We keep getting asked for a cooler that sits on a bench next to a laser, a plasma source or a heated chuck and pumps cold water round it. So I'd like us to build a benchtop recirculating chiller. The people buying it are labs and small workshops. They fill it, screw on two hoses, set a temperature and want it to stay there even when their load switches on and off. They'll run plain water or water with glycol, anywhere from -5 to 35 °C, in a room of up to 30 °C that isn't very clean. It should take 700 W out of water at 20 °C, push at least 8 litres a minute, and let them set the pressure limit anywhere from 2 to 6 bar. Give it 3 litres of usable coolant. They need to see the temperature, and the pressure or the flow, from the front.

It has to fit a space 42 cm wide, 80 cm deep and 60 cm high, fittings included, and weigh no more than 65 kg dry so two people can lift it. Customers' hoses end in 1/2 NPT male threads, and both go on the back. Power is an ordinary 120 V, 60 Hz, 15 A outlet through a standard IEC C14 cord socket. No finger may reach a fan or live mains. If somebody pinches a hose, or the coolant starts to freeze, it must look after itself, even with the electronics dead.

We expect to sell about 3,000 a year. It's a mid-priced machine: it should feel solid and last, but we can't throw money at it. Cleaning the dust out must need no tools, and a technician should get the covers off with ordinary ones. How it's made and who supplies what is up to you.

**Design reasoning**

**Holding a temperature while the load comes and goes**

The hard case is not 700 W steadily but 700 W that appears and vanishes. With 3.6 L of water in the tank, 700 W warms it by 700 / (3.6 × 4,186) = 0.046 K/s, or 2.8 K a minute. If I control by switching the compressor, it needs a few minutes of rest before it can restart, and the coolant drifts by 8 K in three of them. So the compressor runs all the time. A normally closed solenoid valve leads hot gas past the condenser into the evaporator's feed, and the controller pulses it to cancel cooling that isn't wanted. The price is that the machine draws nearly full power when idle. I accept that for a steady temperature.

The circuit is a bought 1/4 hp hermetic R-134a compressor, a finned condenser, a filter-drier, a thermostatic expansion valve and a brazed-plate evaporator rated at 1 kW. The condenser has to lose the cooling plus the compressor's input, about 800 + 480 = 1,280 W.

**Six bar at a small flow**

A centrifugal pump is the obvious cheap choice. For 6 bar its tip speed must be near √(600,000 / (1,000 × 0.5)) = 35 m/s, which at 3,450 rpm means an impeller about 190 mm across, churning to deliver 8 L/min. A vane pump suits this flow and pressure better. A 32 mm rotor sits 1.85 mm off centre in a 36 mm bore, 18 mm wide, and displaces about 6.2 cm³ a turn. At 1,725 rpm that is 10.7 L/min before leakage. At 6.7 bar the water takes 0.000178 m³/s × 670,000 Pa = 119 W, so a 250 W motor leaves room for friction.

Water is a poor lubricant, so the liner, both side plates and the four vanes are carbon, running on a stainless rotor. Springs spread the vanes at the start, and a groove in one plate feeds outlet pressure under them. The body is brass, and the rest of the loop that I make is brass, stainless steel, polyethylene or polypropylene, with EPDM hoses and O-rings.

The user's pressure limit is a spring-loaded poppet on an 8 mm seat (50 mm²), set by a screw at the rear. Its spring has a rate of about 3.25 N/mm. Compressed by 2.1 mm it opens at 1.4 bar, and by 10.4 mm at 6.7 bar. A stop screw in a waist on the adjuster ends the travel both ways. At the highest setting the poppet can still lift 2.8 mm.

That valve sits after the evaporator, so it can't help if the evaporator freezes solid. The pump therefore has its own fixed relief valve from outlet to inlet, with the same poppet and a stiffer spring: 6.4 N/mm × 6.4 mm = 41 N, which opens at about 8.1 bar. The hoses are rated at 17 bar. The same water then goes round the pump and heats up, and no valve can stop that. So a 70 °C cut-out is screwed into the boss of the pump body, and its lead plugs into the motor's terminal box, in series with the winding.

For dead electronics, the compressor's live wire runs through three switches that don't know about the controller: a freeze thermostat, a 70 °C limit thermostat and a 19 bar refrigerant pressure switch.

**Air, water and mains in one box**

Air could leave through the rear, but the rear carries the ports and often faces a wall. It could leave through the top, but that is where people pour coolant. So it enters the front through louvres and a washable mesh filter, passes the condenser and leaves mainly by the sides. The two side panels have 320 slots of 62 × 4.8 mm, about 0.094 m² open, against a fin face of 234 × 224 mm, or 0.052 m². A wheel about 199 mm across turns in a 208 mm opening in the shroud.

The compressor and pump stand low on the base, where their weight belongs. The reservoir goes high at the rear right, with its floor about 0.23 m above the pump's axis, so the pump stays flooded as long as water covers the draw nozzle. A low tank would be easier to carry but would make the pump suck once it was half empty. The high tank has a cost: coolant runs out of an open port, so the user must drain it before taking the hoses off. That stays open: the ports need shut-off valves, unless buyers, whom we have yet to ask, are content to drain it.

The mains board sits behind the sloping console, above the filter, with a steel floor between. Mains wires leave through one notch in the bulkhead and the sensor leads through another. The cord socket is at mid-width on the rear, with no port over it. Cold fittings and hoses are wrapped in foam.

**Making three thousand a year**

- **Cabinet.** A moulded front would need a large tool for 3,000 pieces. Punched and bent steel needs no mould, and a few slot tools and one louvre tool cut the patterns. Panels are 1.2 mm, and the base is 2 mm because it carries the machinery. One inside bend radius of 2 mm serves throughout. Clinched nuts give threads in thin sheet, and powder coating follows the welding.
- **Reservoir.** Rotational moulding gives a seamless 3 mm polyethylene tank from a cheap mould. It wants round corners and can't make good threads, so the threaded bosses and the filler neck are spin-welded on.
- **Knob, cap and spill cup.** These are injection moulded, with draft and even walls.
- **Pump body.** It is hot-forged in brass, then turned and drilled. Forging puts the port boss on the round body without cutting it all from bar.
- **Manifold, adjuster, relief cap and drain.** They are cut from brass bar. The poppets are turned from stainless steel.
- **Refrigerant lines.** Copper tube is bent at about two diameters' radius or more and brazed into sockets.
- **Condenser fins.** They are pressed from strip, and the tubes are expanded into them.

I buy the compressor, motors, evaporator, refrigerant valves, sensors, shaft seal, bearing, hoses and port fittings. None of them is worth making at this volume.

**Putting it together**

Bulkhead, condenser, fan and compressor go on the base first. The refrigerant lines are brazed, leak-tested, charged and insulated while everything is open. The pump is built as a pack, clamped to its motor and bolted down. Then come the shelf and the strapped tank. The rear panel is fitted out on the bench with manifold, ports and thermostats, screwed on, and joined up with hoses. The harnesses are laid with front, sides and top off. The front and the access panel are wired while held off, then screwed on. Sides, top, strainer, cap and filter go on last.

**What holds and what doesn't yet**

- **Size: met as drawn.** It is 368 mm wide, about 720 mm deep from knob to drain plug, and 533 mm high, against 420, 800 and 600 mm.
- **Mass: met as drawn.** The pieces add up to about 56 kg dry, against 65 kg. The larger compressor and condenser, the drip tray and any shut-off valves may add 9 kg between them, and their weights must still be added up.
- **700 W at 20 °C in a 30 °C room: missed at the highest pressure setting.** I expect about 800 W. At the highest pressure setting the pump puts about 119 W of fluid work back into the coolant, so the test must include that setting. That leaves 800 − 119 = 681 W before the pump's friction, which also heats the coolant and leaves the lower settings unproven. So the compressor must be one for 700 + 250 = 950 W, which covers the pump motor's whole output, with a condenser to match. In the same ratio that compressor takes 480 × 950 / 800 = 570 W, so the condenser must lose 950 + 570 = 1,520 W. Its size, the air it needs and the room for both are still to be worked out.
- **-5 to 35 °C, and steadiness under a switching load: to be tested.** The freeze thermostat is set for water and must be turned down for glycol.
- **8 L/min: to be tested under pressure.** The displacement gives 10.7 L/min, which leaves a quarter for leakage.
- **2 to 6 bar: met on opening pressure, 1.4 to 6.7 bar.** The rise when the whole flow spills is to be measured.
- **3 L usable: met on volume, to be tested at full flow.** There are 3.6 L to the top of the sight. The draw nozzle's four 6 mm side holes are at one level, with their tops 9 mm above the floor. That leaves 0.3 L behind, so about 3.3 L is usable. A pair higher up, with its top at 20 mm, would leave 0.7 L and make only 2.9 L. At full flow the water dips towards the holes and may let air in sooner. That mustn't happen before the water is down to 17 mm, where 3 L has been used.
- **Display, 1/2 NPT ports and C14 socket: met.** There are two displays on the front, and both ports are female at the rear.
- **15 A outlet: met by the sum as drawn, not shown with the larger compressor.** The pump motor is a capacitor-run one. At 60% efficiency and a power factor of 0.95 it takes 250 / (0.6 × 0.95 × 120) = 3.7 A, and the machine 6.3 + 3.7 + 0.5 + 0.15 = 10.65 A. A plain motor of 5.2 A would make that 12.2 A, just over the 12 A usually allowed for a plugged-in appliance on such a circuit. The larger compressor may take 12 − 3.7 − 0.5 − 0.15 = 7.65 A, and in the ratio of its cooling it takes 6.3 × 950 / 800 = 7.5 A. That leaves 7.65 − 7.5 = 0.15 A, so if the larger condenser needs a stronger fan, the fan may take no more than 0.65 A. So the machine still needs the circuit almost to itself. Whether the two keep to these figures, and whether the motor starts against a pinched hose, must be checked.
- **Fingers: met.** Air slots are 4.8 and 6 mm wide, and the louvres open by less than 7 mm, against a standard test finger of 12 mm. The two open nut-driver holes are 11.5 mm and lead only to a screw. The filter's slot is wider, but it ends at the console floor, baffles and fins.
- **Pinched hose, freezing, dead electronics: covered by the two valves, the three switches and the pump's cut-out; to be proved by test.** The test must include an evaporator frozen solid, where only the cut-out stops the motor.
- **Service: met.** The filter slides out of either side by hand. Two cross-head screws free the top, and four hexagon ones, with a 7 mm nut driver, the sides.
- **Mid price: not costed.** Parts, tools and labour must be priced before release.
- **Long life: not shown.** The pump's vanes and shaft seal wear whenever it runs. We must ask buyers what hours they expect, and run pumps that long.

Two more faults need a change. The slotted base has no drip tray, so a leak reaches the bench; a tray must be added. And the evaporator holds water after draining, so it must be blown out before the machine is stored in frost. It needs a drain at its lower water port, or the buyer's word that blowing out will do, which we don't have.

The model below still has the smaller compressor and condenser, and it mustn't be released with them.

design.py (build123d, millimetres) builds the pieces and their assembly, and ends with product, the parts list, where each made piece names the folder of its shop programs. Its other words: bodies: what moves as one, the first standing still; joins: how the copies of a body hold; joints: a tree, each at 0 in the pose drawn; holds_by: the pair that keeps a setting, or hand, or load; stops: copies that meet at the end of a range; followers: pushed along until they touch; springs: their two ends; cables: drawn only; order: each copy with the way it comes from, and how far; show: about six seconds of the product at work; comes_out: pulls right out; yearly: how many are made in a year; spec: the ratings, loads, sizes and flows of such a product; harnesses: wires and cables with their ends, holds and runs, cut to length; fills: oil, gas, sand, potting or vacuum in a vessel, not drawn. Part 1 of 4:

FILE: design.py
"""Benchtop recirculating chiller, 1/4 hp, with a vane pump. The front is at x = 0, the rear at x = L."""
from math import cos, radians, sin, sqrt, tan

from build123d import *


X, Y, Z, O = Vector(1, 0, 0), Vector(0, 1, 0), Vector(0, 0, 1), Vector(0, 0, 0)
SIDES, CUT, UP = (-1, 1), Mode.SUBTRACT, (Align.CENTER, Align.CENTER, Align.MIN)
M4, M6, G12, G38, G14, G18 = (4, 0.7, 3.3), (6, 1, 5), (20.96, 1.814, 19), (16.66, 1.337, 15.25), (13.16, 1.337, 11.8), (9.73, 0.907, 8.8)  # diameter, pitch, core
NPT12, NPT_L = (21.3, 1.814, 18.3), 14  # 1/2-14 NPT, on bought fittings; its taper of 1 in 16 is drawn straight

# Cabinet
L, HW, H, LID, SKIRT = 655, 184, 514, 19, 1  # length, half width, height of the sides, height of the top, panels off the bench
T, TB, R = 1.2, 2, 2  # panel sheet, base sheet, inside bend radius
BEND = R + T
CLINCH = {4: (5.4, 7.9, 2), 6: (8.7, 11, 4)}  # self-clinching nuts: hole, body, height
DECK, BASE_X, BASE_HW = 20, 9, HW - T - 0.4
BULK, WRAP = 44.6, L - 43  # front face of the bulkhead, front edge of the rear panel
BACK, REAR_IN = BULK + T, L - T
EAR, EAR_Y, EAR_Z, LIP, DRIVER_D = 23, 168, 490, 9, 11.5  # DRIVER_D: a nut driver reaches the sides' rear screws through the rear panel
FRONT_SCREW_Z, TONGUE = (100, 300), (162, 172)
VENT_X, VENT_Z, VENT_L, VENT_W, VENT_PITCH, VENT_BLOCK, VENT_COLUMN = 337.5, 461, 62, 4.8, 9.2, 76, 75
LOUVRE_Z, LOUVRE_W, LOUVRE_L, LOUVRE_RISE, LOUVRE_PITCH, LOUVRE_COLUMN, LOUVRE_ROWS = 352, 64, 10, 40, 12.7, 69.5, 27
SLOT_X, SLOT_Z = (12, 30), (38, 367)
FILTER_X, FILTER_T, FILTER_W, PULL = 13, 15, 316, 22
LID_PIN_X, LID_PIN_Y, LID_SLIDE, LID_CHAMFER = 21, 127, 9, 9
LOOM_Y, ACCESS_Z, ACCESS_SCREW = 101, 445, (128, 501)
FILL_X, FILL_Y, FILL_D = 563, -119, 111

# Console; places on it are (to the right, up the slope) from the middle of its upper edge
NECK_Z, SLOPE, SLOPE_L, TIP_HW, CHIN_Z = 500, 20, 110, 170, 387.5
CONSOLE = Plane((0, 0, NECK_Z), x_dir=(0, -1, 0), z_dir=(-cos(radians(SLOPE)), 0, sin(radians(SLOPE))))
WINDOWS = {"small": ((-133, -31), 36, 26), "large": ((79, -31), 58, 26)}
KNOB_AT, KEYS_AT, KEY = (134, -31), [(134, -66), (-72, -31)], 18
LAMPS_AT = [(-98, -19 - 8 * k) for k in range(4)]
KNOB_D, KNOB_H, KNOB_GAP, FLUTES, SHAFT_END, CLIP_L = 30, 21, 2, 14, 14.5, 9
FILM, PANE, PCB, POST = 0.5, 1.5, 1.6, 12
DISPLAY_BOARD = (-160, 156, -86, -8)  # left, right, bottom, top
DISPLAY_POSTS = [(-155, -80), (-88, -13), (-55, -45), (-55, -80), (30, -13), (30, -80), (150, -13), (150, -80)]
POWER_W, POWER_H, POWER_Z, POWER_POST = 166, 51, 478, 8
POWER_POSTS = [(u, v) for u in (-79, 79) for v in (-21.5, 21.5)] + [(-43, 5), (29, -15)]
POWER_TERMINALS = {"Neutrals": (-67.5, -18), "Mains": (-36.5, -18), "Loads": (-20, -18), "Link": (58, 19.5)}  # first pole of each
DISPLAY_PLUGS, LINK = {"Link": -38, "Probe": 16, "Pressure": 44, "Flow": 58, "Coil": 74}, "+5V GND RUN_COOL RUN_PUMP RUN_VALVE"
POWER = Plane((BACK - POWER_POST + T, 0, POWER_Z), (0, -1, 0), (-1, 0, 0))

# Condenser and fan
COIL_X, COIL_Z, TUBE_PITCH, TUBE_LEVELS, TUBE_D = 80, 155, 28, 8, 8
FIN, FIN_PITCH, FINS, COLLAR_BORE = 0.15, 3, 79, TUBE_D - 0.09
COIL_HW = ((FINS - 1) * FIN_PITCH + FIN) / 2
COIL_H, TUBE_END = TUBE_PITCH * TUBE_LEVELS / 2 + 1, COIL_HW + 10.5
TUBES = [(s * TUBE_PITCH / 2, (k - (TUBE_LEVELS - 1) / 2) * TUBE_PITCH) for k in range(TUBE_LEVELS) for s in (-1, 1)]
COIL_SCREW, SHROUD_X, SHROUD_SCREW, ORIFICE = (141, 95), 160, (118, 80), 208
FAN_X, BLADES, BLADE_ANGLE, FAN_SHAFT, HUB_D, SET_Z, RIVET_HOLE = 128, 5, 28, 8, 22, 11, 3.1
RIVETS = [(X * 16).rotate(Axis.Z, 120 * k) for k in range(3)]
FAN_MOTOR_X, FAN_SEAT = 197, COIL_Z - 46
FAN_STUDS = [(FAN_MOTOR_X + u, v, FAN_SEAT) for u in (-13, 13) for v in (-18, 18)]

# Refrigerant circuit
LINE, SUCTION, SOCKET, TEE = 6.35, 9.5, 8, 13
COMP_X, COMP_TOP, FOOT_Z = 300, 220, DECK + 14
COMP_FEET = [(COMP_X + u, v, DECK) for u in (-50.8, 50.8) for v in (-82.5, 82.5)]  # 4 x 6.5 inch
EVAP_X, EVAP_Y, EVAP_Z, EVAP_W, EVAP_H, EVAP_T, FOAM = 622, 58, 348, 76, 190, 26, 10
WATER_Y, GAS_Y, LOW_Z, HIGH_Z, STUB_X = EVAP_Y - 20, EVAP_Y + 20, EVAP_Z - 77, EVAP_Z + 77, EVAP_X - 30
EVAP_STUDS = [(L, EVAP_Y, EVAP_Z + v) for v in (-50, 50)]
WELLS, WELL_D, WELL_L = [Vector(EVAP_X, EVAP_Y, LOW_Z + v) for v in (26, 44)], 6, 20  # for the bulbs of the freeze and limit thermostats
THERMOSTATS, BUSH = [Vector(L, y, 262) for y in (-40, -85)], (10, 0.75)
RUN_Y, IN_X, IN_Z, OUT_Z = -152, COIL_X + TUBES[0][0], COIL_Z + TUBES[-1][1], COIL_Z + TUBES[0][1]
DISCHARGE, PROCESS, SUCK = Vector(330, -112, 90), Vector(225, -62, 120), Vector(232, GAS_Y, 130)  # mouths of the compressor
HOT_TEE, MIX_TEE = Vector(248, RUN_Y, 130), Vector(445, GAS_Y, LOW_Z)
SWITCH_TEE, COIL_SENSOR = HOT_TEE + X * 38, Vector(290, RUN_Y, OUT_Z)  # the sensor lies on the liquid line, behind the compressor
DRIER, TXV, SOLENOID = Vector(190, RUN_Y, OUT_Z), Vector(395, GAS_Y, LOW_Z), Vector(385, 125, LOW_Z)
TAIL, DROP_X, STAND_X, PROCESS_END = 45, 185, SOLENOID.X + 10, Vector(195, -120, 200)
BULB, BULB_L, BULB_OFF = Vector(530, GAS_Y, HIGH_Z), 40, 8.5  # on the suction line, under its foam
LINES = {
    "discharge": [DISCHARGE + (0, SOCKET, 0), (DISCHARGE.X, RUN_Y, DISCHARGE.Z), (HOT_TEE.X, RUN_Y, DISCHARGE.Z), HOT_TEE - (0, 0, TEE - SOCKET)],
    "riser": [HOT_TEE + (0, 0, TEE - SOCKET), (HOT_TEE.X, RUN_Y, IN_Z), (IN_X, RUN_Y, IN_Z), (IN_X, SOCKET - TUBE_END, IN_Z)],
    "drain": [(IN_X, SOCKET - TUBE_END, OUT_Z), (IN_X, RUN_Y, OUT_Z), DRIER - (TAIL - SOCKET, 0, 0)],
    "liquid": [DRIER + (TAIL - SOCKET, 0, 0), (TXV.X, RUN_Y, OUT_Z), (TXV.X, GAS_Y, OUT_Z), TXV - (0, 0, TAIL - SOCKET)],
    "nipple": [TXV + (25 - SOCKET, 0, 0), MIX_TEE - (TEE - SOCKET, 0, 0)],
    "feed": [MIX_TEE + (TEE - SOCKET, 0, 0), (STUB_X + SOCKET, GAS_Y, LOW_Z)],
    "hot gas": [SWITCH_TEE + (TEE - SOCKET, 0, 0), (SOLENOID.X, RUN_Y, HOT_TEE.Z), (SOLENOID.X, SOLENOID.Y, HOT_TEE.Z), SOLENOID - (0, 0, TAIL - SOCKET)],
    "bypass": [SOLENOID + (0, 0, TAIL - SOCKET), SOLENOID + (0, 0, 75), MIX_TEE + (0, 0, 75), MIX_TEE + (0, 0, TEE - SOCKET)],
    "process": [PROCESS + (SOCKET, 0, 0), (PROCESS_END.X, PROCESS.Y, PROCESS.Z), (PROCESS_END.X, PROCESS_END.Y, PROCESS.Z), PROCESS_END],
    "suction": [(STUB_X + SOCKET, GAS_Y, HIGH_Z), (DROP_X, GAS_Y, HIGH_Z), (DROP_X, GAS_Y, SUCK.Z), SUCK + (SOCKET, 0, 0)],
}
LINE_WALL, LINE_R, SUCTION_R = 0.8, 13, 30

# Reservoir, 4.1 litres
TANK_X, TANK_Y, TANK_Z, TANK_R, TANK_WALL = (400, 622), (-164, 0), (325, 452), 15, 3
NECK_D, NECK_TOP, NECK_PITCH, SIGHT_Z, WELD_D = 58, 500, 3, 392, 50
CUP_Z, CUP_H, CUP_WALL, CAP_H = TANK_Z[1] + FOAM, 68.5, 2.5, 16
SHELF_Z, LEG_X, LEG_Y, STRAPS_X = TANK_Z[0] - FOAM, 402, -70, (465, 596)
FLOOR_Z, BOSS_D, BOSS_L, RETURN_X = TANK_Z[0] + TANK_WALL, 22, 10, 436
TANK_PORTS = [Vector(x, FILL_Y, FLOOR_Z - BOSS_L) for x in (FILL_X, RETURN_X)]  # draw, under the filler, and return
NOZZLE_AF, NOZZLE_D, NOZZLE_L, NOZZLE_WAY, NOZZLE_END, JET_D, JETS = 19, 14, 34, 10, 30.5, 6, ((X, 16), (Y, 16))
NOZZLE_HEX, NOZZLE_BARB, NOZZLE_TIP, RUN_OUT = -8, -26, -34, 2.5  # RUN_OUT: the relief behind a G3/8 thread
TANK_TIE = Vector(436, TANK_Y[1], 409)

# Vane pump, 6.2 cm3 a turn; lengths run from the motor's flange
PUMP = Plane((518, 5, DECK + 76.2), (1, 0, 0), (0, 1, 0))  # NEMA 48 shaft height
BODY_D, BODY_L, FLAT, HEAD_Z, CLAMP_R = 70, 83, 38, 31, 31
FLANGE_D, FLANGE_T, THROAT_D, PILOT_D = 48.3, 3, 38.3, 33.3  # clamp-on hub of a 48Y pump motor
LINER_D, BORE, ROTOR_D, OFFSET, WIDTH, PLATE, WINDOW = 46, 36, 32, 1.85, 18, 8, 8
BEARING, BEARING_Z, SEAL_Z, SHOULDER_Z, PACK_Z = (8, 22, 7), 2, 15, 35, 38  # 608: k5 on the shaft, free to float in its H7 bore
PORT_Z, PACK_END = PACK_Z + PLATE + WIDTH / 2, PACK_Z + 2 * PLATE + WIDTH
SHAFT, JOURNAL, TANG, VANE, VANE_L, SLOT_R, PIN_R, COVER_R, COVER_T = 10, 12, 4.7, 3, 9.3, 6.5, 19.5, 29, 6
PIN, PIN_HOLE, VANE_ANGLES, VANE_SPRING_Z = 4, 3.98, (45, 135, 225, 315), (PORT_Z - 4, PORT_Z + 4)
PIN_DEPTH, WEEP_D, WEEP_Z, SHAFT_Z, TANG_Z, SPRING_HOLE, VANE_T = 5.5, 4, 12, -11, -3, 2.8, VANE - 0.04
WINDOW_X, WINDOW_LEAN = 12.9, 4.6  # each land seals over 92 degrees of the rotor's turn
ROOT_R, ROOT_FEED, ROOT_W, ROOT_DEPTH = 9, 17, 2, 1.5  # a groove that leads the outlet's pressure under the vanes
BELT_D, BELT_Z, BELT_Y = 73.5, (PORT_Z - 14, PORT_Z + 14), (-13, 52)  # the boss of the ports and the relief valve; +y is down
BOSS_FOOT = (27, -23.5)  # where the boss runs into the belt
CUT_OUT = Vector(-30, 44, BELT_Z[0])  # the thermal cut-out, on the boss beside the outlet's riser; its stud goes in with thread lock
RELIEF_SEAT, RISER_X, RELIEF_LIFT, RELIEF_AF = Vector(-4, 34, PORT_Z), 20, 2, 24
CAP_SEAL, CAP_THREAD, CAP_HEX = 2, -10, 10  # the relief cap's shoulder, thread and head, from the body's face
RELIEF_WIRE, RELIEF_FREE = 1.4, 30.4  # opens from outlet to inlet at 8 bar, and passes the whole flow at 8.8
RELIEF_BORE = (Vector(FLAT, RELIEF_SEAT.Y, PORT_Z), -X, G38, 12.5, FLAT - RELIEF_SEAT.X)
RISERS = [((s * RISER_X, BELT_Y[1], PORT_Z), -Y, G18, 9.5, BELT_Y[1] - 6) for s in SIDES]
COVER_HOLES = [tuple((X * COVER_R).rotate(Axis.Z, a))[:2] for a in VANE_ANGLES]
PUMP_PORTS = [((s * FLAT, 0, PORT_Z), X * -s, G38, 14, 19) for s in SIDES]  # place, way, thread, its depth, drilled depth
COVER_TAPS, GLAND = [((*at, BODY_L), -Z, M4, 12, 15) for at in COVER_HOLES], (6.7, 4)
MOTOR_FEET, MOTOR_FOOT = [(PUMP.origin.X + u, v, DECK) for u in (-54, 54) for v in (-125, -55)], 3  # NEMA 48 foot, 108 x 70

# Manifold, and the ports; lengths run forward from the rear, and in the bypass valve, which lies under the outlet, from its seat to the rear
MANIFOLD = Plane((REAR_IN - TB, 135, 385), (0, -1, 0), (-1, 0, 0))
BAR, WALL, VALVE_V, SENSOR_Z, PROBE_Z, SEAT_Z, MANIFOLD_L = 32, 19, -32, 30, 76, 66, 118  # WALL: over the outlet's axis and under the valve's
BYPASS, SPILL_Z, VALVE_Z, STOP_Z = Plane(MANIFOLD.from_local_coords((0, VALVE_V, SEAT_Z)), Y, X), 9, 38, 43
GALLERY_D, CROSS_D, SEAT_D, VALVE_D, ADJUST, ADJUST_PITCH, ADJUSTER_L, STEM, GUIDE, KERF = 12, 10, 8, 16, 20, 1.5, 44, 5, 17, (2, 3)
POPPET_L, SPRING_Z, SPRING_L, SPRING_D, SPRING_WIRE, SPRING_FREE, SPRING_COILS = 36, 4, 24, 11, 1.2, 28.2, 6
MANIFOLD_SCREWS, GROOVE, LEAD_IN = [(11.5 * s, v) for s in SIDES for v in (VALVE_V + 13.5, VALVE_V - 13.5)], (2.5, 5.2), 1.3
ADJUSTER_Z, SETTING = SPRING_Z + SPRING_L, (-2.1, 6.2)
WAIST = [STOP_Z + s * M6[0] / 2 - ADJUSTER_Z + by for s, by in zip(SIDES, SETTING)]  # the stop screw's tip stands between its ends
MANIFOLD_HOLES = [(d, [MANIFOLD.from_local_coords(at) for at in places]) for d, places in ((4.8, MANIFOLD_SCREWS), (32, [(0, 0)]), (24, [(0, VALVE_V)]))]  # in the rear panel and its channel
INLET, DRAIN, MAINS = Vector(L, 135, 140), Vector(L, PUMP.origin.Y + PORT_Z, PUMP.origin.Z), Vector(L, 0, 190)  # no port lies over the mains inlet
INLET_THREAD, INLET_L, INLET_HEAD, INLET_AF, INLET_LOCK = (28.6, 1.814), 31.7, 6.4, 31.8, 1.3  # a 1/2 NPT anchor coupling: 1-1/8-14 outside, 1-1/2 inch long
ADAPTER_L, ADAPTER_SEAL, DRAIN_D, DRAIN_L, DRAIN_AF, HEAD, FINE = 22.5, 2.5, 20, 35, 27, 12, 1.5
COLLAR, UNDERCUT, KEYWAY = 1, 3.5, 1.2  # the drain's collar centres it in the panel, and two flats key it
DRAIN_BORE, DRAIN_WAY, DRAIN_SHANK, DRAIN_BARB = (Z * HEAD, -Z, G14, 11, 14), 9, 11, 27
BARB, HOSE, SLEEVE, LINE_SLEEVE, ELBOW = 13, 19, 36, 22, 19  # barbs for 1/2 inch hose; ELBOW: from a port's face to its fitting's centre
HOSE_R, LAG, FLOW_L, PAD_X = 75, 8, 58, EVAP_X - FOAM  # the hose's least bend radius, foam tape on cold metal, the flow sensor's length
FEED_X, DRAW_TEE = PUMP.origin.X - FLAT - ELBOW, PUMP.from_local_coords((FLAT + ELBOW, 0, PORT_Z))
SPILL_PORT, SPILL_TEE = BYPASS.from_local_coords((0, -WALL, SPILL_Z)), INLET - X * (INLET_L + FLOW_L + ELBOW)
COLD_ELBOW = MANIFOLD.from_local_coords((0, 0, MANIFOLD_L + ELBOW))
DRAW_WAY, COLD_WAY = (Z - Y).normalized(), (Vector(COLD_ELBOW.X, WATER_Y, LOW_Z) - COLD_ELBOW).normalized()
CROSSING = [Vector(RETURN_X - 16, INLET.Y, INLET.Z), Vector(RETURN_X, FILL_Y, INLET.Z)]
HOSES = {  # corners and bend radius
    "draw": ([TANK_PORTS[0] - Z * 9, (FILL_X, FILL_Y, 220), DRAW_TEE + DRAW_WAY * 130, DRAW_TEE + DRAW_WAY * 12], HOSE_R),
    "feed": ([(PAD_X, WATER_Y, HIGH_Z), (FEED_X, WATER_Y, HIGH_Z), (FEED_X, WATER_Y, 240), (FEED_X, DRAIN.Y, 165), (FEED_X, DRAIN.Y, DRAIN.Z + 12)], 110),
    "cold": ([COLD_ELBOW + COLD_WAY * 12, (COLD_ELBOW.X, WATER_Y, LOW_Z), (PAD_X, WATER_Y, LOW_Z)], HOSE_R),
    "return": ([SPILL_TEE - X * 12, *CROSSING, TANK_PORTS[1] - Z * 9], HOSE_R),
    "spill": ([SPILL_TEE + Z * 12, SPILL_TEE + Z * 59, SPILL_PORT - Z * 57, SPILL_PORT - Z * 9], HOSE_R),
    "drain": ([DRAW_TEE + X * 12, DRAIN - X * 12], 0),
}

# Fastenings
FOOT_BOLTS = [(58, y, DECK) for y in (-135, 0, 135)]
FAN_BOLTS = [(FAN_MOTOR_X, s * 77, DECK) for s in SIDES]
LEG_BOLT, STAND_BOLT = (LEG_X + 16, LEG_Y, DECK), (STAND_X + 18, SOLENOID.Y, DECK)
VALVE_SCREWS = [(STAND_X, SOLENOID.Y + s * 8, LOW_Z + s * 9) for s in SIDES]
BASE_SCREWS = [(L, y, 8.5) for y in (-140, 0, 140)]
SHELF_SCREWS = [(L, y, SHELF_Z - 16) for y in (-140, -25)]
LID_SCREWS = [(L, s * 150, H - 12) for s in SIDES]
MAINS_SCREWS = [MAINS + (0, 0, s * 36) for s in SIDES]
FRONT_SCREWS = [(BACK, s * EAR_Y, z) for s in SIDES for z in FRONT_SCREW_Z]
ACCESS_SCREWS = [(BACK, s * ACCESS_SCREW[0], ACCESS_SCREW[1]) for s in SIDES]
COIL_SCREWS = [(BACK, s * COIL_SCREW[0], COIL_Z + k * COIL_SCREW[1]) for s in SIDES for k in SIDES]
LID_PINS = [(LID_PIN_X, s * LID_PIN_Y, H) for s in SIDES]
SHROUD_SCREWS = {s: [(SHROUD_SCREW[0], s * (COIL_HW + T), COIL_Z + k * SHROUD_SCREW[1]) for k in SIDES] for s in SIDES}
LUG, WAVE, STAR, WASHER = 0.8, 0.5, 0.5, 1.6  # thickness of a ring terminal, and of a wave, a toothed and a plain washer
NUTS = {  # by panel: thread, sheet, the screws' way, places on the face that they enter
    "Base": [(6, TB, -Z, [*FOOT_BOLTS, *FAN_BOLTS, *COMP_FEET, *MOTOR_FEET, LEG_BOLT, STAND_BOLT]), (4, TB, -X, [(REAR_IN, y, z) for _, y, z in BASE_SCREWS])],
    "Bulkhead": [(4, T, -X, COIL_SCREWS + ACCESS_SCREWS), (4, T, -Z, [(x, y, H - T) for x, y, _ in LID_PINS])],
    "Front panel": [(4, T, -X, [(BULK, s * EAR_Y, z) for s in SIDES for z in (*FRONT_SCREW_Z, EAR_Z)])],
    "Rear panel": [(4, T, -X, LID_SCREWS + MAINS_SCREWS)],
    "Right panel": [(4, T, -X, [(WRAP, -EAR_Y, EAR_Z)])], "Left panel": [(4, T, -X, [(WRAP, EAR_Y, EAR_Z)])],
    "Shelf": [(4, TB, -X, [(REAR_IN, y, z) for _, y, z in SHELF_SCREWS])],
    "Coil plate-1": [(4, T, -Y, SHROUD_SCREWS[1])], "Coil plate-2": [(4, T, Y, SHROUD_SCREWS[-1])]}

# Wiring: earth points, tie points and the terminals of the bought units
EARTHS = {  # panel, the stud's foot, its way, sheet, and the way that each terminal on it points; paint is masked round each
    "supply": ("Base", (632, -20, DECK - TB), Z, TB, [-Y]),  # the supply's earth has this stud to itself
    "base": ("Base", (632, 20, DECK - TB), Z, TB, [Y]),
    "stand": ("Base", (460, 162, DECK - TB), Z, TB, [-X]),
    "pump": ("Base", (472, 125, DECK - TB), Z, TB, [Y * 0.6 - X, -Y * 0.6 - X]),
    "motors": ("Base", (285, 160, DECK - TB), Z, TB, [X, -X]),
    "rear": ("Rear panel", (L, 20, 60), -X, T, [Y]),
    "rim": ("Rear panel", (L, 150, 470), -X, T, [-Y]),
    "bulkhead": ("Bulkhead", (BACK, 150, 420), -X, T, [-Y - Z * 0.5, -Z]),
    "console": ("Bulkhead", (BACK, 150, 440), -X, T, [-Y]),
    "access": ("Access panel", (BACK, 0, 503), X, T, [-Y - Z]),
    "right": ("Right panel", (125, -171, H), -Z, T, [Y]),
    "left": ("Left panel", (125, 171, H), -Z, T, [-Y]),
    "top": ("Top", (L + T, 120, H + 9), -X, T, [-Y]),
    "front": ("Console floor", (28, 130, SLOT_Z[1] + 3), Z, T, [Y - X * 0.6])}
TABBED = ["right", "left", "top", "front"]  # panels that come off carry a tab, and their earth wire unplugs
TAB_W, TAB_L = 6.3, 8  # quick-connect tabs 6.3 x 0.8, IEC 61210
KNEE, KNEE_WAY, TONGUE_L, BARREL_L = Vector(8, 0, 0), X.rotate(Axis.Y, -45), 3, 11  # earth tabs, and the ring terminals of access panel and supply, are bent up beside the screw
MOUNT_H, MOUNT_HOLE = 4, 4.8
PUSH_MOUNTS = {  # nylon saddles for cable ties, which keep the wires off the steel: panel, place on its face, the side that it stands on, the wires' way
    "mains": ("Bulkhead", (BULK, LOOM_Y, 430), -X, Z),
    "stand 1": ("Valve stand", (STAND_X + TB, SOLENOID.Y, 220), X, Z), "stand 2": ("Valve stand", (STAND_X + TB, SOLENOID.Y, 95), X, Z),
    "deck 1": ("Base", (360, 155, DECK), Z, X), "deck 2": ("Base", (215, 130, DECK), Z, X), "deck 3": ("Base", (110, -162, DECK), Z, X), "deck 4": ("Base", (230, -138, DECK), Z, X),
    "leg": ("Shelf", (LEG_X + TB, LEG_Y, 235), X, Z), "shelf": ("Shelf", (540, -55, SHELF_Z - TB), -Z, X),
    "leg edge": ("Shelf", (LEG_X + TB, LEG_Y - 15, 275), X, Y - Z * 0.5), "stand edge": ("Valve stand", (STAND_X + TB, SOLENOID.Y + 11, 185), X, Y - Z * 0.5)}
TIE_MOUNTS = {  # self-adhesive ones, for low-voltage leads only
    "signals": ("Bulkhead", (BULK, -LOOM_Y, 430), -X, Z), "wall 1": ("Bulkhead", (BACK, -159, 195), X, Z), "wall 2": ("Bulkhead", (BACK, -159, 130), X, Z),
    "floor": ("Console floor", (20, -10, SLOT_Z[1] + 3 + T), Z, Y)}
MOUNTS = {name: (f"{piece}-{k}", *place) for piece, places in (("Push mount", PUSH_MOUNTS), ("Tie mount", TIE_MOUNTS)) for k, (name, place) in enumerate(places.items(), 1)}
TRUNK_D, SIGNALS_D, CABLE_D, THIN_D = 12.4, 8.8, 4.4, 3.2  # the two bundles, a three-core cable, and the leads of probe and condenser sensor
TIE_W, TIE_T, TANK_REACH = 4.6, 1.2, 16
TIES_X, BUNDLE = (235, 337), (SLEEVE + TRUNK_D) / 2  # BUNDLE: from the suction line to the wires tied to it
WIRE_CLIPS, CLIP_BORE, CLIP_RISE = [Vector(BACK, -116, 351), Vector(BACK, -138, 275)], 12, 9
STRIP_Y, STRIP_T, STRIP_H = (-135, 55), 2, 14
HOUSINGS = {"Mini-Fit 2x2": (9.6, 9.6, 9), "Mega-Fit 2x2": (12.7, 13, 11), "Superseal 3": (20, 13, 12)}  # a plug's nose: along its row, across, deep
OUTLETS = {  # plug, the socket's mouth, the way out, the row of pins
    "Compressor": ("Mega-Fit 2x2", Vector(COMP_X + 5, 128, 110), Y, X), "Pump motor": ("Mega-Fit 2x2", PUMP.from_local_coords((-24, -82, -60)), -X, Y),
    "Fan motor": ("Mini-Fit 2x2", Vector(FAN_MOTOR_X + 6, 0, COIL_Z + 52), Z, X), "Pressure sensor": ("Superseal 3", MANIFOLD.from_local_coords((0, WALL + 26, SENSOR_Z)), Z, Y)}
INLET_TABS, STAT_TABS = [(7, 16, -32), (-7, 16, -32), (0, -14, -32)], [(s * 8, -6, -T - 32) for s in (1, -1)]  # roots of the tabs, on each unit: live, neutral, earth; in, out
VALVE_TABS, SWITCH_TABS = [(u, 0, -18) for u in (-45, -23, -34)], [(s * 4.5, 0, 75) for s in SIDES]


# Features, each added to the piece in hand
def toward(at, way, x=None):
    return Location(Plane(Vector(at), x_dir=x, z_dir=Vector(way)))


def moved(places, by):
    return [Vector(p) + by for p in places]


def rods(d, length, way, *places, mode=Mode.ADD):
    with Locations(*[toward(p, way) for p in places]):
        Cylinder(d / 2, length, align=UP, mode=mode)


def holes(d, depth, way, *places):
    rods(d, depth, way, *places, mode=CUT)


def threaded(*bores):
    for at, way, (d, _, core), length, depth in bores:
        holes(d, length, way, at)
        holes(core, depth, way, at)


def block(x, y, z, mode=Mode.ADD):
    with Locations((min(x), min(y), min(z))):
        Box(abs(x[1] - x[0]), abs(y[1] - y[0]), abs(z[1] - z[0]), align=Align.MIN, mode=mode)


def pads(plane, w, h, r, depth, *places, mode=Mode.ADD):
    """Rectangles with corners of radius r, or slots if r is half their width."""
    with BuildSketch(plane) as s, Locations(*places):
        if r == min(w, h) / 2:
            SlotOverall(max(w, h), 2 * r, rotation=90 * (h > w))
        else:
            RectangleRounded(w, h, r) if r else Rectangle(w, h)
    extrude(s.sketch, depth, mode=mode)


def prism(plane, corners, depth, mode=Mode.ADD):
    with BuildSketch(plane) as s:
        Polygon(*corners, align=None)
    extrude(s.sketch, depth, dir=plane.z_dir, mode=mode)


def hexagon(flats, z0, z1, mode=Mode.ADD):
    with BuildSketch(Plane.XY.offset(z0)) as s:
        RegularPolygon(flats / 2, 6, major_radius=False)
    extrude(s.sketch, z1 - z0, mode=mode)


def turned(*profile, mode=Mode.ADD):
    """A round body from its (diameter, z) corners."""
    with BuildSketch(Plane.XZ) as s:
        Polygon(*[(d / 2, z) for d, z in profile], align=None)
    revolve(s.sketch, Axis.Z, mode=mode)


def blend(p, r, *corners):
    """Rounds these (diameter, z) corners of a round body."""
    fillet([e for e in p.edges().filter_by(GeomType.CIRCLE) if any(abs(2 * e.radius - d) + abs(e.arc_center.Z - z) < 0.01 for d, z in corners)], r)


def rounded(p, radii):
    """Lines through the points p, with a radius at each corner."""
    at = p[0]
    for a, b, c, r in zip(p, p[1:], p[2:], radii):
        u, v = (b - a).normalized(), (c - b).normalized()
        back = r * (u - v).length / (u + v).length
        Line(at, b - u * back)
        TangentArc(b - u * back, at := b + v * back, tangent=u)
    Line(at, p[-1])


def bent(plane, corners, span, t=T, r=R):
    """A bent strip from the corners of one of its faces; the sheet lies to their left."""
    p = [Vector(c) for c in corners]
    left = [Z.cross(b - a).normalized() for a, b in zip(p, p[1:])]
    other = [c + (m + n) * (t / (1 + m.dot(n))) for c, m, n in zip(p, left[:1] + left, left + left[-1:])]
    radii = [r + t * (m.cross(n).Z > 0) for m, n in zip(left, left[1:])]
    with BuildSketch(plane.offset(min(span))) as s:
        with BuildLine():
            rounded(p, radii)
            rounded(other, [2 * r + t - q for q in radii])
            Line(p[0], other[0])
            Line(p[-1], other[-1])
        make_face()
    extrude(s.sketch, abs(span[1] - span[0]), dir=plane.z_dir)


def folded(*faces):
    """Sheet with slanted bends, from its outer faces (anticlockwise); each face begins with the edge that it shares with an earlier one."""
    faces = [[Vector(p) for p in f] for f in faces]
    out = [(f[1] - f[0]).cross(f[2] - f[1]).normalized() for f in faces]
    skins, bends = [Face(Wire.make_polygon(f)) for f in faces], []
    for k, (a, b, *_) in list(enumerate(faces))[1:]:
        j = next(j for j in range(k) if all(abs((p - faces[j][0]).dot(out[j])) < 1e-6 for p in (a, b)))
        into = {j: (b - a).cross(out[j]).normalized(), k: out[k].cross(b - a).normalized()}
        angle, radius = out[j].get_angle(out[k]), BEND if into[k].dot(out[j]) < 0 else -R
        back = abs(radius) * tan(radians(angle / 2))
        for i, way in into.items():
            skins[i] = skins[i].split(Plane(a + way * back, z_dir=way))
        p, q = a + into[j] * back, b + into[j] * back
        root = Face(Wire.make_polygon([p, q, q - out[j] * T, p - out[j] * T]))
        bends.append(Solid.revolve(root, angle, Axis(p - out[j] * radius, out[j].cross(out[k]))))
    add([Solid.extrude(s, n * -T) for s, n in zip(skins, out)] + bends)


def fixings(panel):
    """The holes for a panel's clinch nuts, earth studs and tie mounts."""
    for d, t, way, places in NUTS.get(panel, []):
        holes(CLINCH[d][0], t, way, *places)
    for on, at, way, t, _ in EARTHS.values():
        if on == panel:
            holes(4, t, way, at)
    for on, at, side, _ in PUSH_MOUNTS.values():
        if on == panel:
            holes(MOUNT_HOLE, TB, -side, at)


def tabs(way, *roots, across=Y):
    for at in roots:
        pads(Plane(at, across, way), TAB_W, LUG, 0, TAB_L, (0, 0))


def outlet(unit, frame=Plane.XY):
    """The socket on a bought unit that is drawn in this frame."""
    kind, at, out, row = OUTLETS[unit]
    (w, h, depth), mouth = HOUSINGS[kind], Plane(frame.location.inverse() * toward(at, out, row))
    pads(mouth, w + 3, h + 3, 1.5, -depth - 3, (0, 0))
    pads(mouth, w + 0.4, h + 0.4, 0, -depth, (0, 0), mode=CUT)


def lances(plane, w, length, rise, *roots):
    """Tabs cut on three sides and turned out along the plane's normal; the plane is the middle of the sheet."""
    pads(plane.offset(-T), w, length, 0, 2 * T, *[(u, v + length / 2) for u, v in roots], mode=CUT)
    with Locations(*[plane.location * Pos(u, v) * Rot(rise, 0, 0) for u, v in roots]):
        Box(w, length, T, align=(Align.CENTER, Align.MIN, Align.CENTER))


def vents(columns, blocks=range(5)):
    return [(u, VENT_Z - b * VENT_BLOCK - k * VENT_PITCH) for u in columns for b in blocks for k in range(8)]


def tube(corners, d, wall, r):
    with BuildPart() as p:
        with BuildLine() as path:
            FilletPolyline(*corners, radius=r) if len(corners) > 2 else Line(*corners)
        with BuildSketch(Plane(Vector(corners[0]), z_dir=Vector(corners[1]) - Vector(corners[0]))):
            Circle(d / 2)
            Circle(d / 2 - wall, mode=CUT)
        sweep(path=path.wire())
    return p.part


# Cabinet
def make_base():
    with BuildPart() as p:
        w, c = BASE_HW, R + TB
        bent(Plane.YZ, [(w - 10, 0), (w, 0), (w, DECK), (-w, DECK), (-w, 0), (10 - w, 0)], (BASE_X + c, REAR_IN - c), TB)
        bent(Plane.XZ, [(REAR_IN, SKIRT), (REAR_IN, DECK), (BASE_X, DECK), (BASE_X, SKIRT)], (c - w, w - c), TB)
        fixings("Base")
        deck = Plane.XY.offset(DECK - TB)
        pads(deck, 2.4, 11, 0, TB, *[(x, s * sum(TONGUE) / 2) for x in (BACK + T / 2, WRAP - T / 2) for s in SIDES], mode=CUT)
        pads(deck, 20, 6, 3, TB, *[(x, 16 * k) for x in (378, 600) for k in range(-9, 8)], mode=CUT)
    return p.part


def make_front_panel():
    with BuildPart() as p:
        bent(Plane.XY, [(BULK, HW - EAR), (BULK, HW), (0, HW), (0, -HW), (BULK, -HW), (BULK, EAR - HW)], (SKIRT, H))
        block((0, BEND), (-HW, HW), (CHIN_Z, H), CUT)
        block((BULK - BEND - 1, BULK), (-HW, HW), (0, DECK + 1), CUT)
        for s in SIDES:
            block((BEND, BULK), (s * HW, s * (HW - T)), (SKIRT, DECK - 1))
        flank = Plane.XZ.offset(-HW)
        pads(flank, SLOT_X[1] - SLOT_X[0], SLOT_Z[1] - SLOT_Z[0], 0, 2 * HW, (sum(SLOT_X) / 2, sum(SLOT_Z) / 2), mode=CUT)
        pads(flank, 28, VENT_W, VENT_W / 2, 2 * HW, (23, 501), (23, 492.5), mode=CUT)
        fixings("Front panel")
        roots = [(c * LOUVRE_COLUMN, LOUVRE_Z - LOUVRE_L - k * LOUVRE_PITCH) for c in range(-2, 3) for k in range(LOUVRE_ROWS)]
        lances(Plane.YZ.offset(T / 2), LOUVRE_W, LOUVRE_L, LOUVRE_RISE, *roots)
    return p.part


def make_console():
    tip, root, w, full = CONSOLE.from_local_coords((0, -SLOPE_L)), BEND - 0.5, HW - 4, HW - T - 0.2
    wide = lambda x: HW - (HW - TIP_HW) * (BEND - x) / (BEND - tip.X)
    rim = lambda q, s, inset=0: Vector(q.X, s * (wide(q.X) - inset), q.Z)
    neck, chin, high, low = CONSOLE.origin, Vector(-0.4, 0, CHIN_Z - 1.5), CONSOLE.from_local_coords((0, -4)), CONSOLE.from_local_coords((0, 4 - SLOPE_L))
    cheek = lambda s: [rim(low, s), rim(high, s), rim(Vector(root, 0, high.Z), s), rim(Vector(root, 0, CHIN_Z + 0.2), s)]
    with BuildPart() as p:
        folded([rim(neck, -1), rim(neck, 1), rim(tip, 1), rim(tip, -1)],
               [(0, w, NECK_Z), (0, -w, NECK_Z), (0, -w, NECK_Z + 2), (0, -full, NECK_Z + 2), (0, -full, H), (0, full, H), (0, full, NECK_Z + 2), (0, w, NECK_Z + 2)],
               [(0, full, H), (0, -full, H), (31, -full, H), (31, full, H)],
               [rim(tip, -1, 2.5), rim(tip, 1, 2.5), rim(chin, 1, 2.5), rim(chin, -1, 2.5)],
               cheek(1), [cheek(-1)[k] for k in (1, 0, 3, 2)])
        for at, w, h in WINDOWS.values():
            pads(CONSOLE, w + 4.6, h + 4.6, 0, -T, at, mode=CUT)
        pads(CONSOLE, KEY + 1, KEY + 1, 4.5, -T, *KEYS_AT, mode=CUT)
        for d, places in ((10, [KNOB_AT]), (3.2, LAMPS_AT), (4.2, DISPLAY_POSTS)):
            holes(d, T, -CONSOLE.z_dir, *map(CONSOLE.from_local_coords, places))
        holes(4.5, T, -Z, *LID_PINS)
    return p.part


def make_bulkhead():
    with BuildPart() as p:
        block((BULK, BACK), (-BASE_HW, BASE_HW), (DECK + BEND, H - T - BEND))
        bent(Plane.XZ, [(BACK, 400), (BACK, H - T), (12, H - T)], (-160, 160))
        bent(Plane.XZ, [(BULK, 100), (BULK, DECK), (70, DECK)], (-155, 155))
        pads(Plane.YZ.offset(BULK), 2 * COIL_HW - 2, 2 * COIL_H - 4, 0, T, (0, COIL_Z), mode=CUT)
        pads(Plane.YZ.offset(BULK), POWER_W + 3, POWER_H + 5.5, 0, T, (0, POWER_Z - 1.25), mode=CUT)
        block((BULK, BACK), (0, LOOM_Y), (486, POWER_Z + POWER_H / 2 + 1.5), CUT)  # the wired board comes out with its loom
        for s in SIDES:
            block((36, BACK), (s * LOOM_Y - 12, s * LOOM_Y + 12), (486, H), CUT)
        fixings("Bulkhead")
        holes(4.8, T, -X, *FRONT_SCREWS, *[(BACK, s * EAR_Y, EAR_Z) for s in SIDES])
        holes(6.6, T, Z, *FOOT_BOLTS)
    return p.part


def make_filter_rail():
    with BuildPart() as p:
        bent(Plane.XZ, [(BULK, -13), (BULK, 0), (FILTER_X - R, 0), (FILTER_X - R, 9)], (-159, 159))
        lances(Plane((FILTER_X + FILTER_T + 1.1, 0, -T / 2), -Y, Z), 20, 8, 90, (-100, 0), (0, 0), (100, 0))
    return p.part


def make_filter_baffle():  # shuts the gap between filter and bulkhead beside the coil
    h = (SLOT_Z[1] - SLOT_Z[0]) / 2 - 1.3
    with BuildPart() as p:
        bent(Plane.XY, [(FILTER_X + FILTER_T + 0.6, COIL_HW + 2), (BULK, COIL_HW + 2), (BULK, COIL_HW + 18)], (-h, h))
    return p.part


def make_console_floor():  # keeps fingers in the filter's slot from the electrics
    with BuildPart() as p:
        bent(Plane.XZ, [(T, CHIN_Z - 4), (T, SLOT_Z[1] + 3), (BULK - 4, SLOT_Z[1] + 3)], (4 - HW, HW - 4))
        fixings("Console floor")
    return p.part


def make_access_panel():
    with BuildPart() as p:
        bent(Plane.XZ, [(BACK, H - 2), (BACK, ACCESS_Z), (BACK + 11, ACCESS_Z)], (-140, 140))
        block((BACK, BACK + T), (-153, 153), (482, H - 2))
        for s in SIDES:
            block((BACK, BACK + T), (s * LOOM_Y - 13, s * LOOM_Y + 13), (484, H), CUT)
        holes(4.8, T, X, *ACCESS_SCREWS)
        fixings("Access panel")
        holes(4.2, POWER_POST, X, *map(POWER.from_local_coords, POWER_POSTS))
    return p.part


def make_right_panel():
    with BuildPart() as p:
        bent(Plane.XY, [(BACK, EAR - HW), (BACK, -HW), (WRAP, -HW), (WRAP, EAR - HW)], (DECK, H - BEND))
        block((BACK, WRAP), (LIP - HW, 0), (50, EAR_Z - 18), CUT)
        bent(Plane.YZ, [(LIP - HW, H), (-HW, H), (-HW, SKIRT)], (BACK + BEND, WRAP - BEND))
        block((BACK, WRAP), (-HW, T - HW), (SKIRT, DECK - 2))
        block((110, 485), (LIP - HW, 20 - HW), (H - T, H))
        for x in (BACK, WRAP - T):
            block((x, x + T), [-y for y in TONGUE], (DECK - 8, DECK))
        holes(4.8, L, X, (0, -EAR_Y, EAR_Z))
        fixings("Right panel")
        pads(Plane.XZ.offset(HW), VENT_L, VENT_W, VENT_W / 2, -T, *vents([VENT_X + k * VENT_COLUMN for k in range(4)]), mode=CUT)
    return p.part


def make_left_panel():
    return mirror(make_right_panel(), Plane.XZ)


def make_rear_panel():
    with BuildPart() as p:
        bent(Plane.XY, [(WRAP, EAR - HW), (WRAP, -HW), (L, -HW), (L, HW), (WRAP, HW), (WRAP, HW - EAR)], (SKIRT, H - BEND))
        block((WRAP, WRAP + BEND + 1), (-HW, HW), (0, EAR_Z - 18), CUT)
        for s in SIDES:
            block((WRAP + 0.5, L - BEND), (s * HW, s * (HW - T)), (SKIRT, EAR_Z - 20))
        bent(Plane.XZ, [(L, 400), (L, H), (L - 35 + BEND, H)], (BEND - HW, HW - BEND))
        for s in SIDES:
            block((WRAP + BEND, L - 20), (s * 143, s * (HW - BEND)), (H - T, H))
        bent(Plane.XZ, [(L - 10, H), (L - 35, H), (L - 35, H - 12)], (-140, 140))
        pads(Plane.XZ.offset(-HW), 26, VENT_W, VENT_W / 2, 2 * HW, *vents([L - 20.5]), mode=CUT)
        holes(6.5, T, -Z, *[(L - 23, s * 167, H) for s in SIDES])
        fixings("Rear panel")
        face = Plane.YZ.offset(REAR_IN)
        pads(face, VENT_L, VENT_W, VENT_W / 2, T, *vents([-135, -135 + VENT_COLUMN], (3, 4)), mode=CUT)
        pads(face, 10, 80, 5, T, (FILL_Y, SIGHT_Z), mode=CUT)
        pads(face, 29, 57, 0, T, (MAINS.Y, MAINS.Z), mode=CUT)
        for d, places in ((4.8, BASE_SCREWS + SHELF_SCREWS), (7, EVAP_STUDS), (INLET_THREAD[0] + 0.4, [INLET]), (BUSH[0] + 0.4, THERMOSTATS), (DRIVER_D, [(L, s * EAR_Y, EAR_Z) for s in SIDES])):
            holes(d, T, -X, *places)
        for d, places in MANIFOLD_HOLES:
            holes(d, TB + T, X, *places)
        holes(4.8, T, X, *[(WRAP, s * EAR_Y, EAR_Z) for s in SIDES])
        with BuildSketch(face) as keyed, Locations((DRAIN.Y, DRAIN.Z)):
            Circle(DRAIN_D / 2 + 0.2)
            Rectangle(2 * DRAIN_D, DRAIN_D + 0.4 - 2 * KEYWAY, mode=Mode.INTERSECT)
        extrude(keyed.sketch, T, mode=CUT)
    return p.part


def make_manifold_channel():  # stiffens the rear panel where the manifold hangs
    y0, y1 = (MANIFOLD.origin.Y + s * (BAR / 2 + LAG + R + TB) for s in SIDES)
    with BuildPart() as p:
        bent(Plane.XY, [(REAR_IN - 18, y0), (REAR_IN, y0), (REAR_IN, y1), (REAR_IN - 18, y1)], (200, 450), TB)
        for d, places in MANIFOLD_HOLES:
            holes(d, TB, X, *places)
    return p.part


def make_top():
    top, c = H + LID, LID_CHAMFER
    with BuildPart() as p:
        bent(Plane.XZ, [(L + T, H - 19), (L + T, top), (c, top), (0, top - c), (0, H)], (BEND - HW, HW - BEND))
        bent(Plane.YZ, [(HW, H), (HW, top), (-HW, top), (-HW, H)], (c + 2, L + T - BEND))
        for y in (-HW, HW - T):
            prism(Plane.XZ.offset(-y), [(0, H), (L + T, H), (L + T, top - BEND), (c - BEND, top - BEND), (0, top - c)], -T)
        holes(FILL_D, T, -Z, (FILL_X, FILL_Y, top))
        holes(4.8, T, X, *LID_SCREWS)
        fixings("Top")
    return p.part


def make_lid_catch():
    with BuildPart() as p:
        bent(Plane.XZ, [(50, H + LID - T), (34, H + LID - T), (34, H + T), (3, H + T)], (-145, 145))
        holes(10, T, Z, *moved(LID_PINS, -X * LID_SLIDE))  # keyholes
        pads(Plane.XY.offset(H), LID_SLIDE + 7.5, 6.5, 3.25, T, *[(x + 0.5 - LID_SLIDE / 2, y) for x, y, _ in LID_PINS], mode=CUT)
    return p.part


def make_shelf():
    y0, y1, c = TANK_Y[0] + 6, TANK_Y[1] - 6, R + TB
    with BuildPart() as p:
        bent(Plane.YZ, [(y1, SHELF_Z - 16), (y1, SHELF_Z), (y0, SHELF_Z), (y0, SHELF_Z - 16)], (LEG_X + c, REAR_IN - c), TB)
        bent(Plane.XZ, [(REAR_IN, SHELF_Z - 25), (REAR_IN, SHELF_Z), (500, SHELF_Z)], (-y0 - c, -y1 + c), TB)
        bent(Plane.XZ, [(500, SHELF_Z), (LEG_X, SHELF_Z), (LEG_X, DECK), (LEG_X + 26, DECK)], (-LEG_Y - 22, -LEG_Y + 22), TB)
        holes(30, FOAM, -Z, *TANK_PORTS)
        fixings("Shelf")
        holes(7, TB, Z, LEG_BOLT)
    return p.part


# Controls
def make_overlay():
    with BuildPart() as p:
        pads(Plane.XY, 334, 99, 2, FILM, (0, -54))
        for at, w, h in WINDOWS.values():
            pads(Plane.XY, w, h, 1, FILM, at, mode=CUT)
        pads(Plane.XY, KEY + 1, KEY + 1, 4.5, FILM, *KEYS_AT, mode=CUT)  # keys stand through the film
        holes(10, FILM, Z, KNOB_AT)
        holes(3, FILM, Z, *LAMPS_AT)
    return p.part

def make_window(size):
    _, w, h = WINDOWS[size]
    with BuildPart() as p:
        pads(Plane.XY, w + 4, h + 4, 1, PANE, (0, 0))
    return p.part


def make_knob():
    top, bore = KNOB_D - 3, SHAFT_END - KNOB_GAP
    with BuildPart() as p:
        turned((0, 0), (KNOB_D, 0), (top, KNOB_H), (0, KNOB_H))
        blend(p, 2.5, (top, KNOB_H))
        with PolarLocations(KNOB_D / 2 + 1.2, FLUTES), Locations(Pos(0, 0, 4) * Rot(0, -3.5, 0)):
            Cylinder(2.2, KNOB_H, align=UP, mode=CUT)
        turned((9.4, 0), (KNOB_D - 4.6, 0), (top - 4.4, KNOB_H - 2), (9.8, KNOB_H - 2), mode=CUT)
        blend(p, 0.6, (top - 4.4, KNOB_H - 2), (9.8, KNOB_H - 2))
        turned((0, 0), (6.8, 0), (6.55, bore), (5.4, bore), (5.2, KNOB_H - 2), (0, KNOB_H - 2), mode=CUT)
        prism(Plane.XZ.offset(-3), [(1.85, bore - CLIP_L), (3.4, bore - CLIP_L), (3.4, KNOB_H - 1), (1.65, KNOB_H - 1)], 6)  # the flat
    return p.part


def make_knob_spring():
    with BuildPart() as p:
        for d, flat, mode in ((6.6, 1.8, Mode.ADD), (6, 1.3, CUT)):
            with BuildSketch() as s:
                Circle(d / 2)
                split(bisect_by=Plane.YZ.offset(flat), keep=Keep.BOTTOM)
            extrude(s.sketch, CLIP_L, mode=mode)
        block((-4, 0), (-0.6, 0.6), (0, CLIP_L), CUT)
        for s in SIDES:
            prism(Plane.YZ.offset(-1), [(s * 3.1, 2), (s * 3.55, 2), (s * 3.1, 4)], 1.5)  # barbs
    return p.part


def make_display_board():
    u0, u1, v0, v1 = DISPLAY_BOARD
    with BuildPart() as p:
        block((u0, u1), (v0, v1), (0, PCB))
        holes(3.2, PCB, Z, *DISPLAY_POSTS)
        pads(Plane.XY, 2.8, 1.5, 0.75, PCB, *[(KNOB_AT[0], KNOB_AT[1] + s * 5.6) for s in SIDES], mode=CUT)  # for the encoder's lugs
    return p.part


def make_power_board():
    with BuildPart() as p:
        Box(POWER_W, POWER_H, PCB, align=UP)
        holes(3.2, PCB, Z, *POWER_POSTS)
    return p.part


# Condenser and fan
def make_fin_pack():
    with BuildPart() as p:
        with Locations(*[(0, 0, k * FIN_PITCH) for k in range(FINS)]):
            Box(2 * TUBE_PITCH, TUBE_LEVELS * TUBE_PITCH, FIN, align=UP)
        rods(COLLAR_BORE + 2 * FIN, (FINS - 1) * FIN_PITCH + FIN, Z, *TUBES)
        holes(COLLAR_BORE, FINS * FIN_PITCH, Z, *TUBES)
    return p.part


def u_turn(leg):
    h = TUBE_PITCH / 2
    with BuildLine() as path:
        Line((-h, 0), (-h, leg))
        CenterArc((0, leg), h, 180, -180)
        Line((h, leg), (h, 0))
    return path.wire()


HAIRPIN, RETURN_BEND = (TUBE_D, LINE_WALL, TUBE_END + COIL_HW + 3), (9.5, 0.7, 12)  # diameter, wall, leg


def make_u_tube(d, wall, leg):
    path = u_turn(leg)
    with BuildPart() as p:
        with BuildSketch(Plane.XZ), Locations((-TUBE_PITCH / 2, 0)):
            Circle(d / 2)
            Circle(d / 2 - wall, mode=CUT)
        sweep(path=path)
    return p.part


def make_coil_plate():
    with BuildPart() as p:
        bent(Plane.XY, [(BACK, COIL_SCREW[0] + 9), (BACK, COIL_HW), (SHROUD_SCREW[0] + 8, COIL_HW)], (-COIL_H, COIL_H))
        holes(TUBE_D + 0.2, T, Y, *[(COIL_X + u, COIL_HW, v) for u, v in TUBES])
        holes(4.8, T, X, *[(BACK, COIL_SCREW[0], s * COIL_SCREW[1]) for s in SIDES])
        holes(CLINCH[4][0], T, -Y, *[(SHROUD_SCREW[0], COIL_HW + T, s * SHROUD_SCREW[1]) for s in SIDES])
    return p.part


def make_shroud():
    w, h, x = COIL_HW + 2 * T, COIL_H + T + 0.3, COIL_X + TUBE_PITCH + 2
    with BuildPart() as p:
        bent(Plane.XY, [(x, -w), (SHROUD_X, -w), (SHROUD_X, w), (x, w)], (BEND - h, h - BEND))
        bent(Plane.XZ, [(BACK + 0.3, -h), (SHROUD_X, -h), (SHROUD_X, h), (BACK + T + 0.3, h), (BACK + T + 0.3, h + 9)], (BEND - w, w - BEND))
        holes(ORIFICE, T, -X, (SHROUD_X, 0, 0))
        for length, width, y in ((39, 3, 79), (16, 9, 77)):
            pads(Plane.XY.offset(h), length, width, 0, -T, *[(COIL_X, s * y) for s in SIDES], mode=CUT)
        holes(4.8, 2 * w, Y, *[(SHROUD_SCREW[0], -w, s * SHROUD_SCREW[1]) for s in SIDES])
    return p.part


def make_fan_stand():
    with BuildPart() as p:
        half = [(88, DECK + TB), (64, DECK + TB), (32, FAN_SEAT)]
        bent(Plane.YZ, half + [(-y, z) for y, z in half[::-1]], (FAN_MOTOR_X - 22, FAN_MOTOR_X + 22), TB)
        holes(4.8, TB, -Z, *FAN_STUDS)
        holes(7, TB, Z, *FAN_BOLTS)
    return p.part


def make_valve_stand():  # takes the two valves' weight off the copper lines
    with BuildPart() as p:
        bent(Plane.XZ, [(STAND_X, LOW_Z + 18), (STAND_X, DECK), (STAND_X + 30, DECK)], (-SOLENOID.Y - 18, -SOLENOID.Y + 18), TB)
        holes(4.8, TB, X, *VALVE_SCREWS)
        holes(7, TB, Z, STAND_BOLT)
        fixings("Valve stand")
    return p.part


def make_fan_blade():
    a = radians(BLADE_ANGLE)
    with BuildPart() as blade:
        bent(Plane.YZ, [(-90 * cos(a), 90 * sin(a)), (0, 0), (12, 0)], (32, 98))
        with BuildSketch(Plane(O, X, (0, sin(a), cos(a)))):
            with BuildLine():
                FilletPolyline((32, 20), (32, -36), (68, -84), (98, -22), (98, 20), radius=14)
                Line((98, 20), (32, 20))
            make_face()
        extrude(amount=20, both=True, mode=Mode.INTERSECT)
        prism(Plane.XY, [(0, 1), (46, 1), (46, 12), (32, 18), (0, 18)], T)
    with BuildPart() as p:
        Cylinder(26, T, align=UP)
        with PolarLocations(0, BLADES):
            add(blade.part)
        holes(14.2, T, Z, O)
        holes(RIVET_HOLE, T, Z, *RIVETS)
    return p.part


def make_fan_hub():
    with BuildPart() as p:
        turned((FAN_SHAFT + 0.02, -T), (14, -T), (14, 0), (42, 0), (42, 3), (HUB_D, 3), (HUB_D, 17), (HUB_D - 1, 17.5), (FAN_SHAFT + 0.02, 17.5))
        holes(RIVET_HOLE, 3, Z, *RIVETS)
        holes(5, HUB_D / 2, X, Z * SET_Z)  # the set screw goes in with thread lock
    return p.part


def make_line(name):
    return tube(LINES[name], SUCTION, LINE_WALL, SUCTION_R) if name == "suction" else tube(LINES[name], LINE, LINE_WALL, LINE_R)


def make_evaporator_wrap():
    w, h = EVAP_W / 2 + FOAM, EVAP_H / 2 + FOAM
    with BuildPart() as p:
        bent(Plane.YZ, [(0.5, -h), (w, -h), (w, h), (-w, h), (-w, -h), (-0.5, -h)], (-FOAM, EVAP_T + 5), FOAM, 18)
    return p.part


def make_evaporator_pad():  # it is slit from each hole to the edge
    with BuildPart() as p:
        pads(Plane.XY, EVAP_W - 1, EVAP_H - 1, 17.5, FOAM, (0, 0))
        holes(BARB, FOAM, Z, *[(y - EVAP_Y, z - EVAP_Z) for y in (WATER_Y, GAS_Y) for z in (LOW_Z, HIGH_Z)])
        holes(WELL_D + 1, FOAM, Z, *[(0, EVAP_Z - at.Z) for at in WELLS])
    return p.part


# Reservoir
def tank_body(inset):
    with BuildPart() as p:
        block(*[(a + inset, b - inset) for a, b in (TANK_X, TANK_Y, TANK_Z)])
        fillet(p.edges(), TANK_R - inset)
        with Locations((TANK_X[1], FILL_Y, SIGHT_Z)):  # level sight
            column = Box(60 - 2 * inset, 24 - 2 * inset, 86 - 2 * inset, mode=Mode.PRIVATE)
        add(column.fillet(8 - inset, column.edges()))
        walls = [f for f in p.faces().filter_by(GeomType.PLANE) if f.inner_wires()]
        fillet([e for f in walls for w in f.inner_wires() for e in w.edges()], 3 + inset)
    return p.part


def make_reservoir():
    outside, inside = tank_body(0), tank_body(TANK_WALL)
    with BuildPart() as p:
        add(outside)
        add(inside, mode=CUT)
        holes(WELD_D, TANK_WALL, -Z, (FILL_X, FILL_Y, TANK_Z[1]))  # the spill cup is spin-welded into it
        holes(BOSS_D, BOSS_L, Z, *TANK_PORTS)  # and a threaded boss into each of these
    return p.part


def make_tank_wrap():
    y0, y1 = TANK_Y[0] - FOAM, TANK_Y[1] + FOAM
    with BuildPart() as p:
        bent(Plane.YZ, [(y1, SHELF_Z), (y1, CUP_Z), (y0, CUP_Z), (y0, SHELF_Z)], TANK_X, FOAM, TANK_R)
        holes(NECK_D + 1, FOAM, -Z, (FILL_X, FILL_Y, CUP_Z))  # slit to the rear edge, to go round the welded neck
        holes(17, FOAM, Y, TANK_TIE)
    return p.part
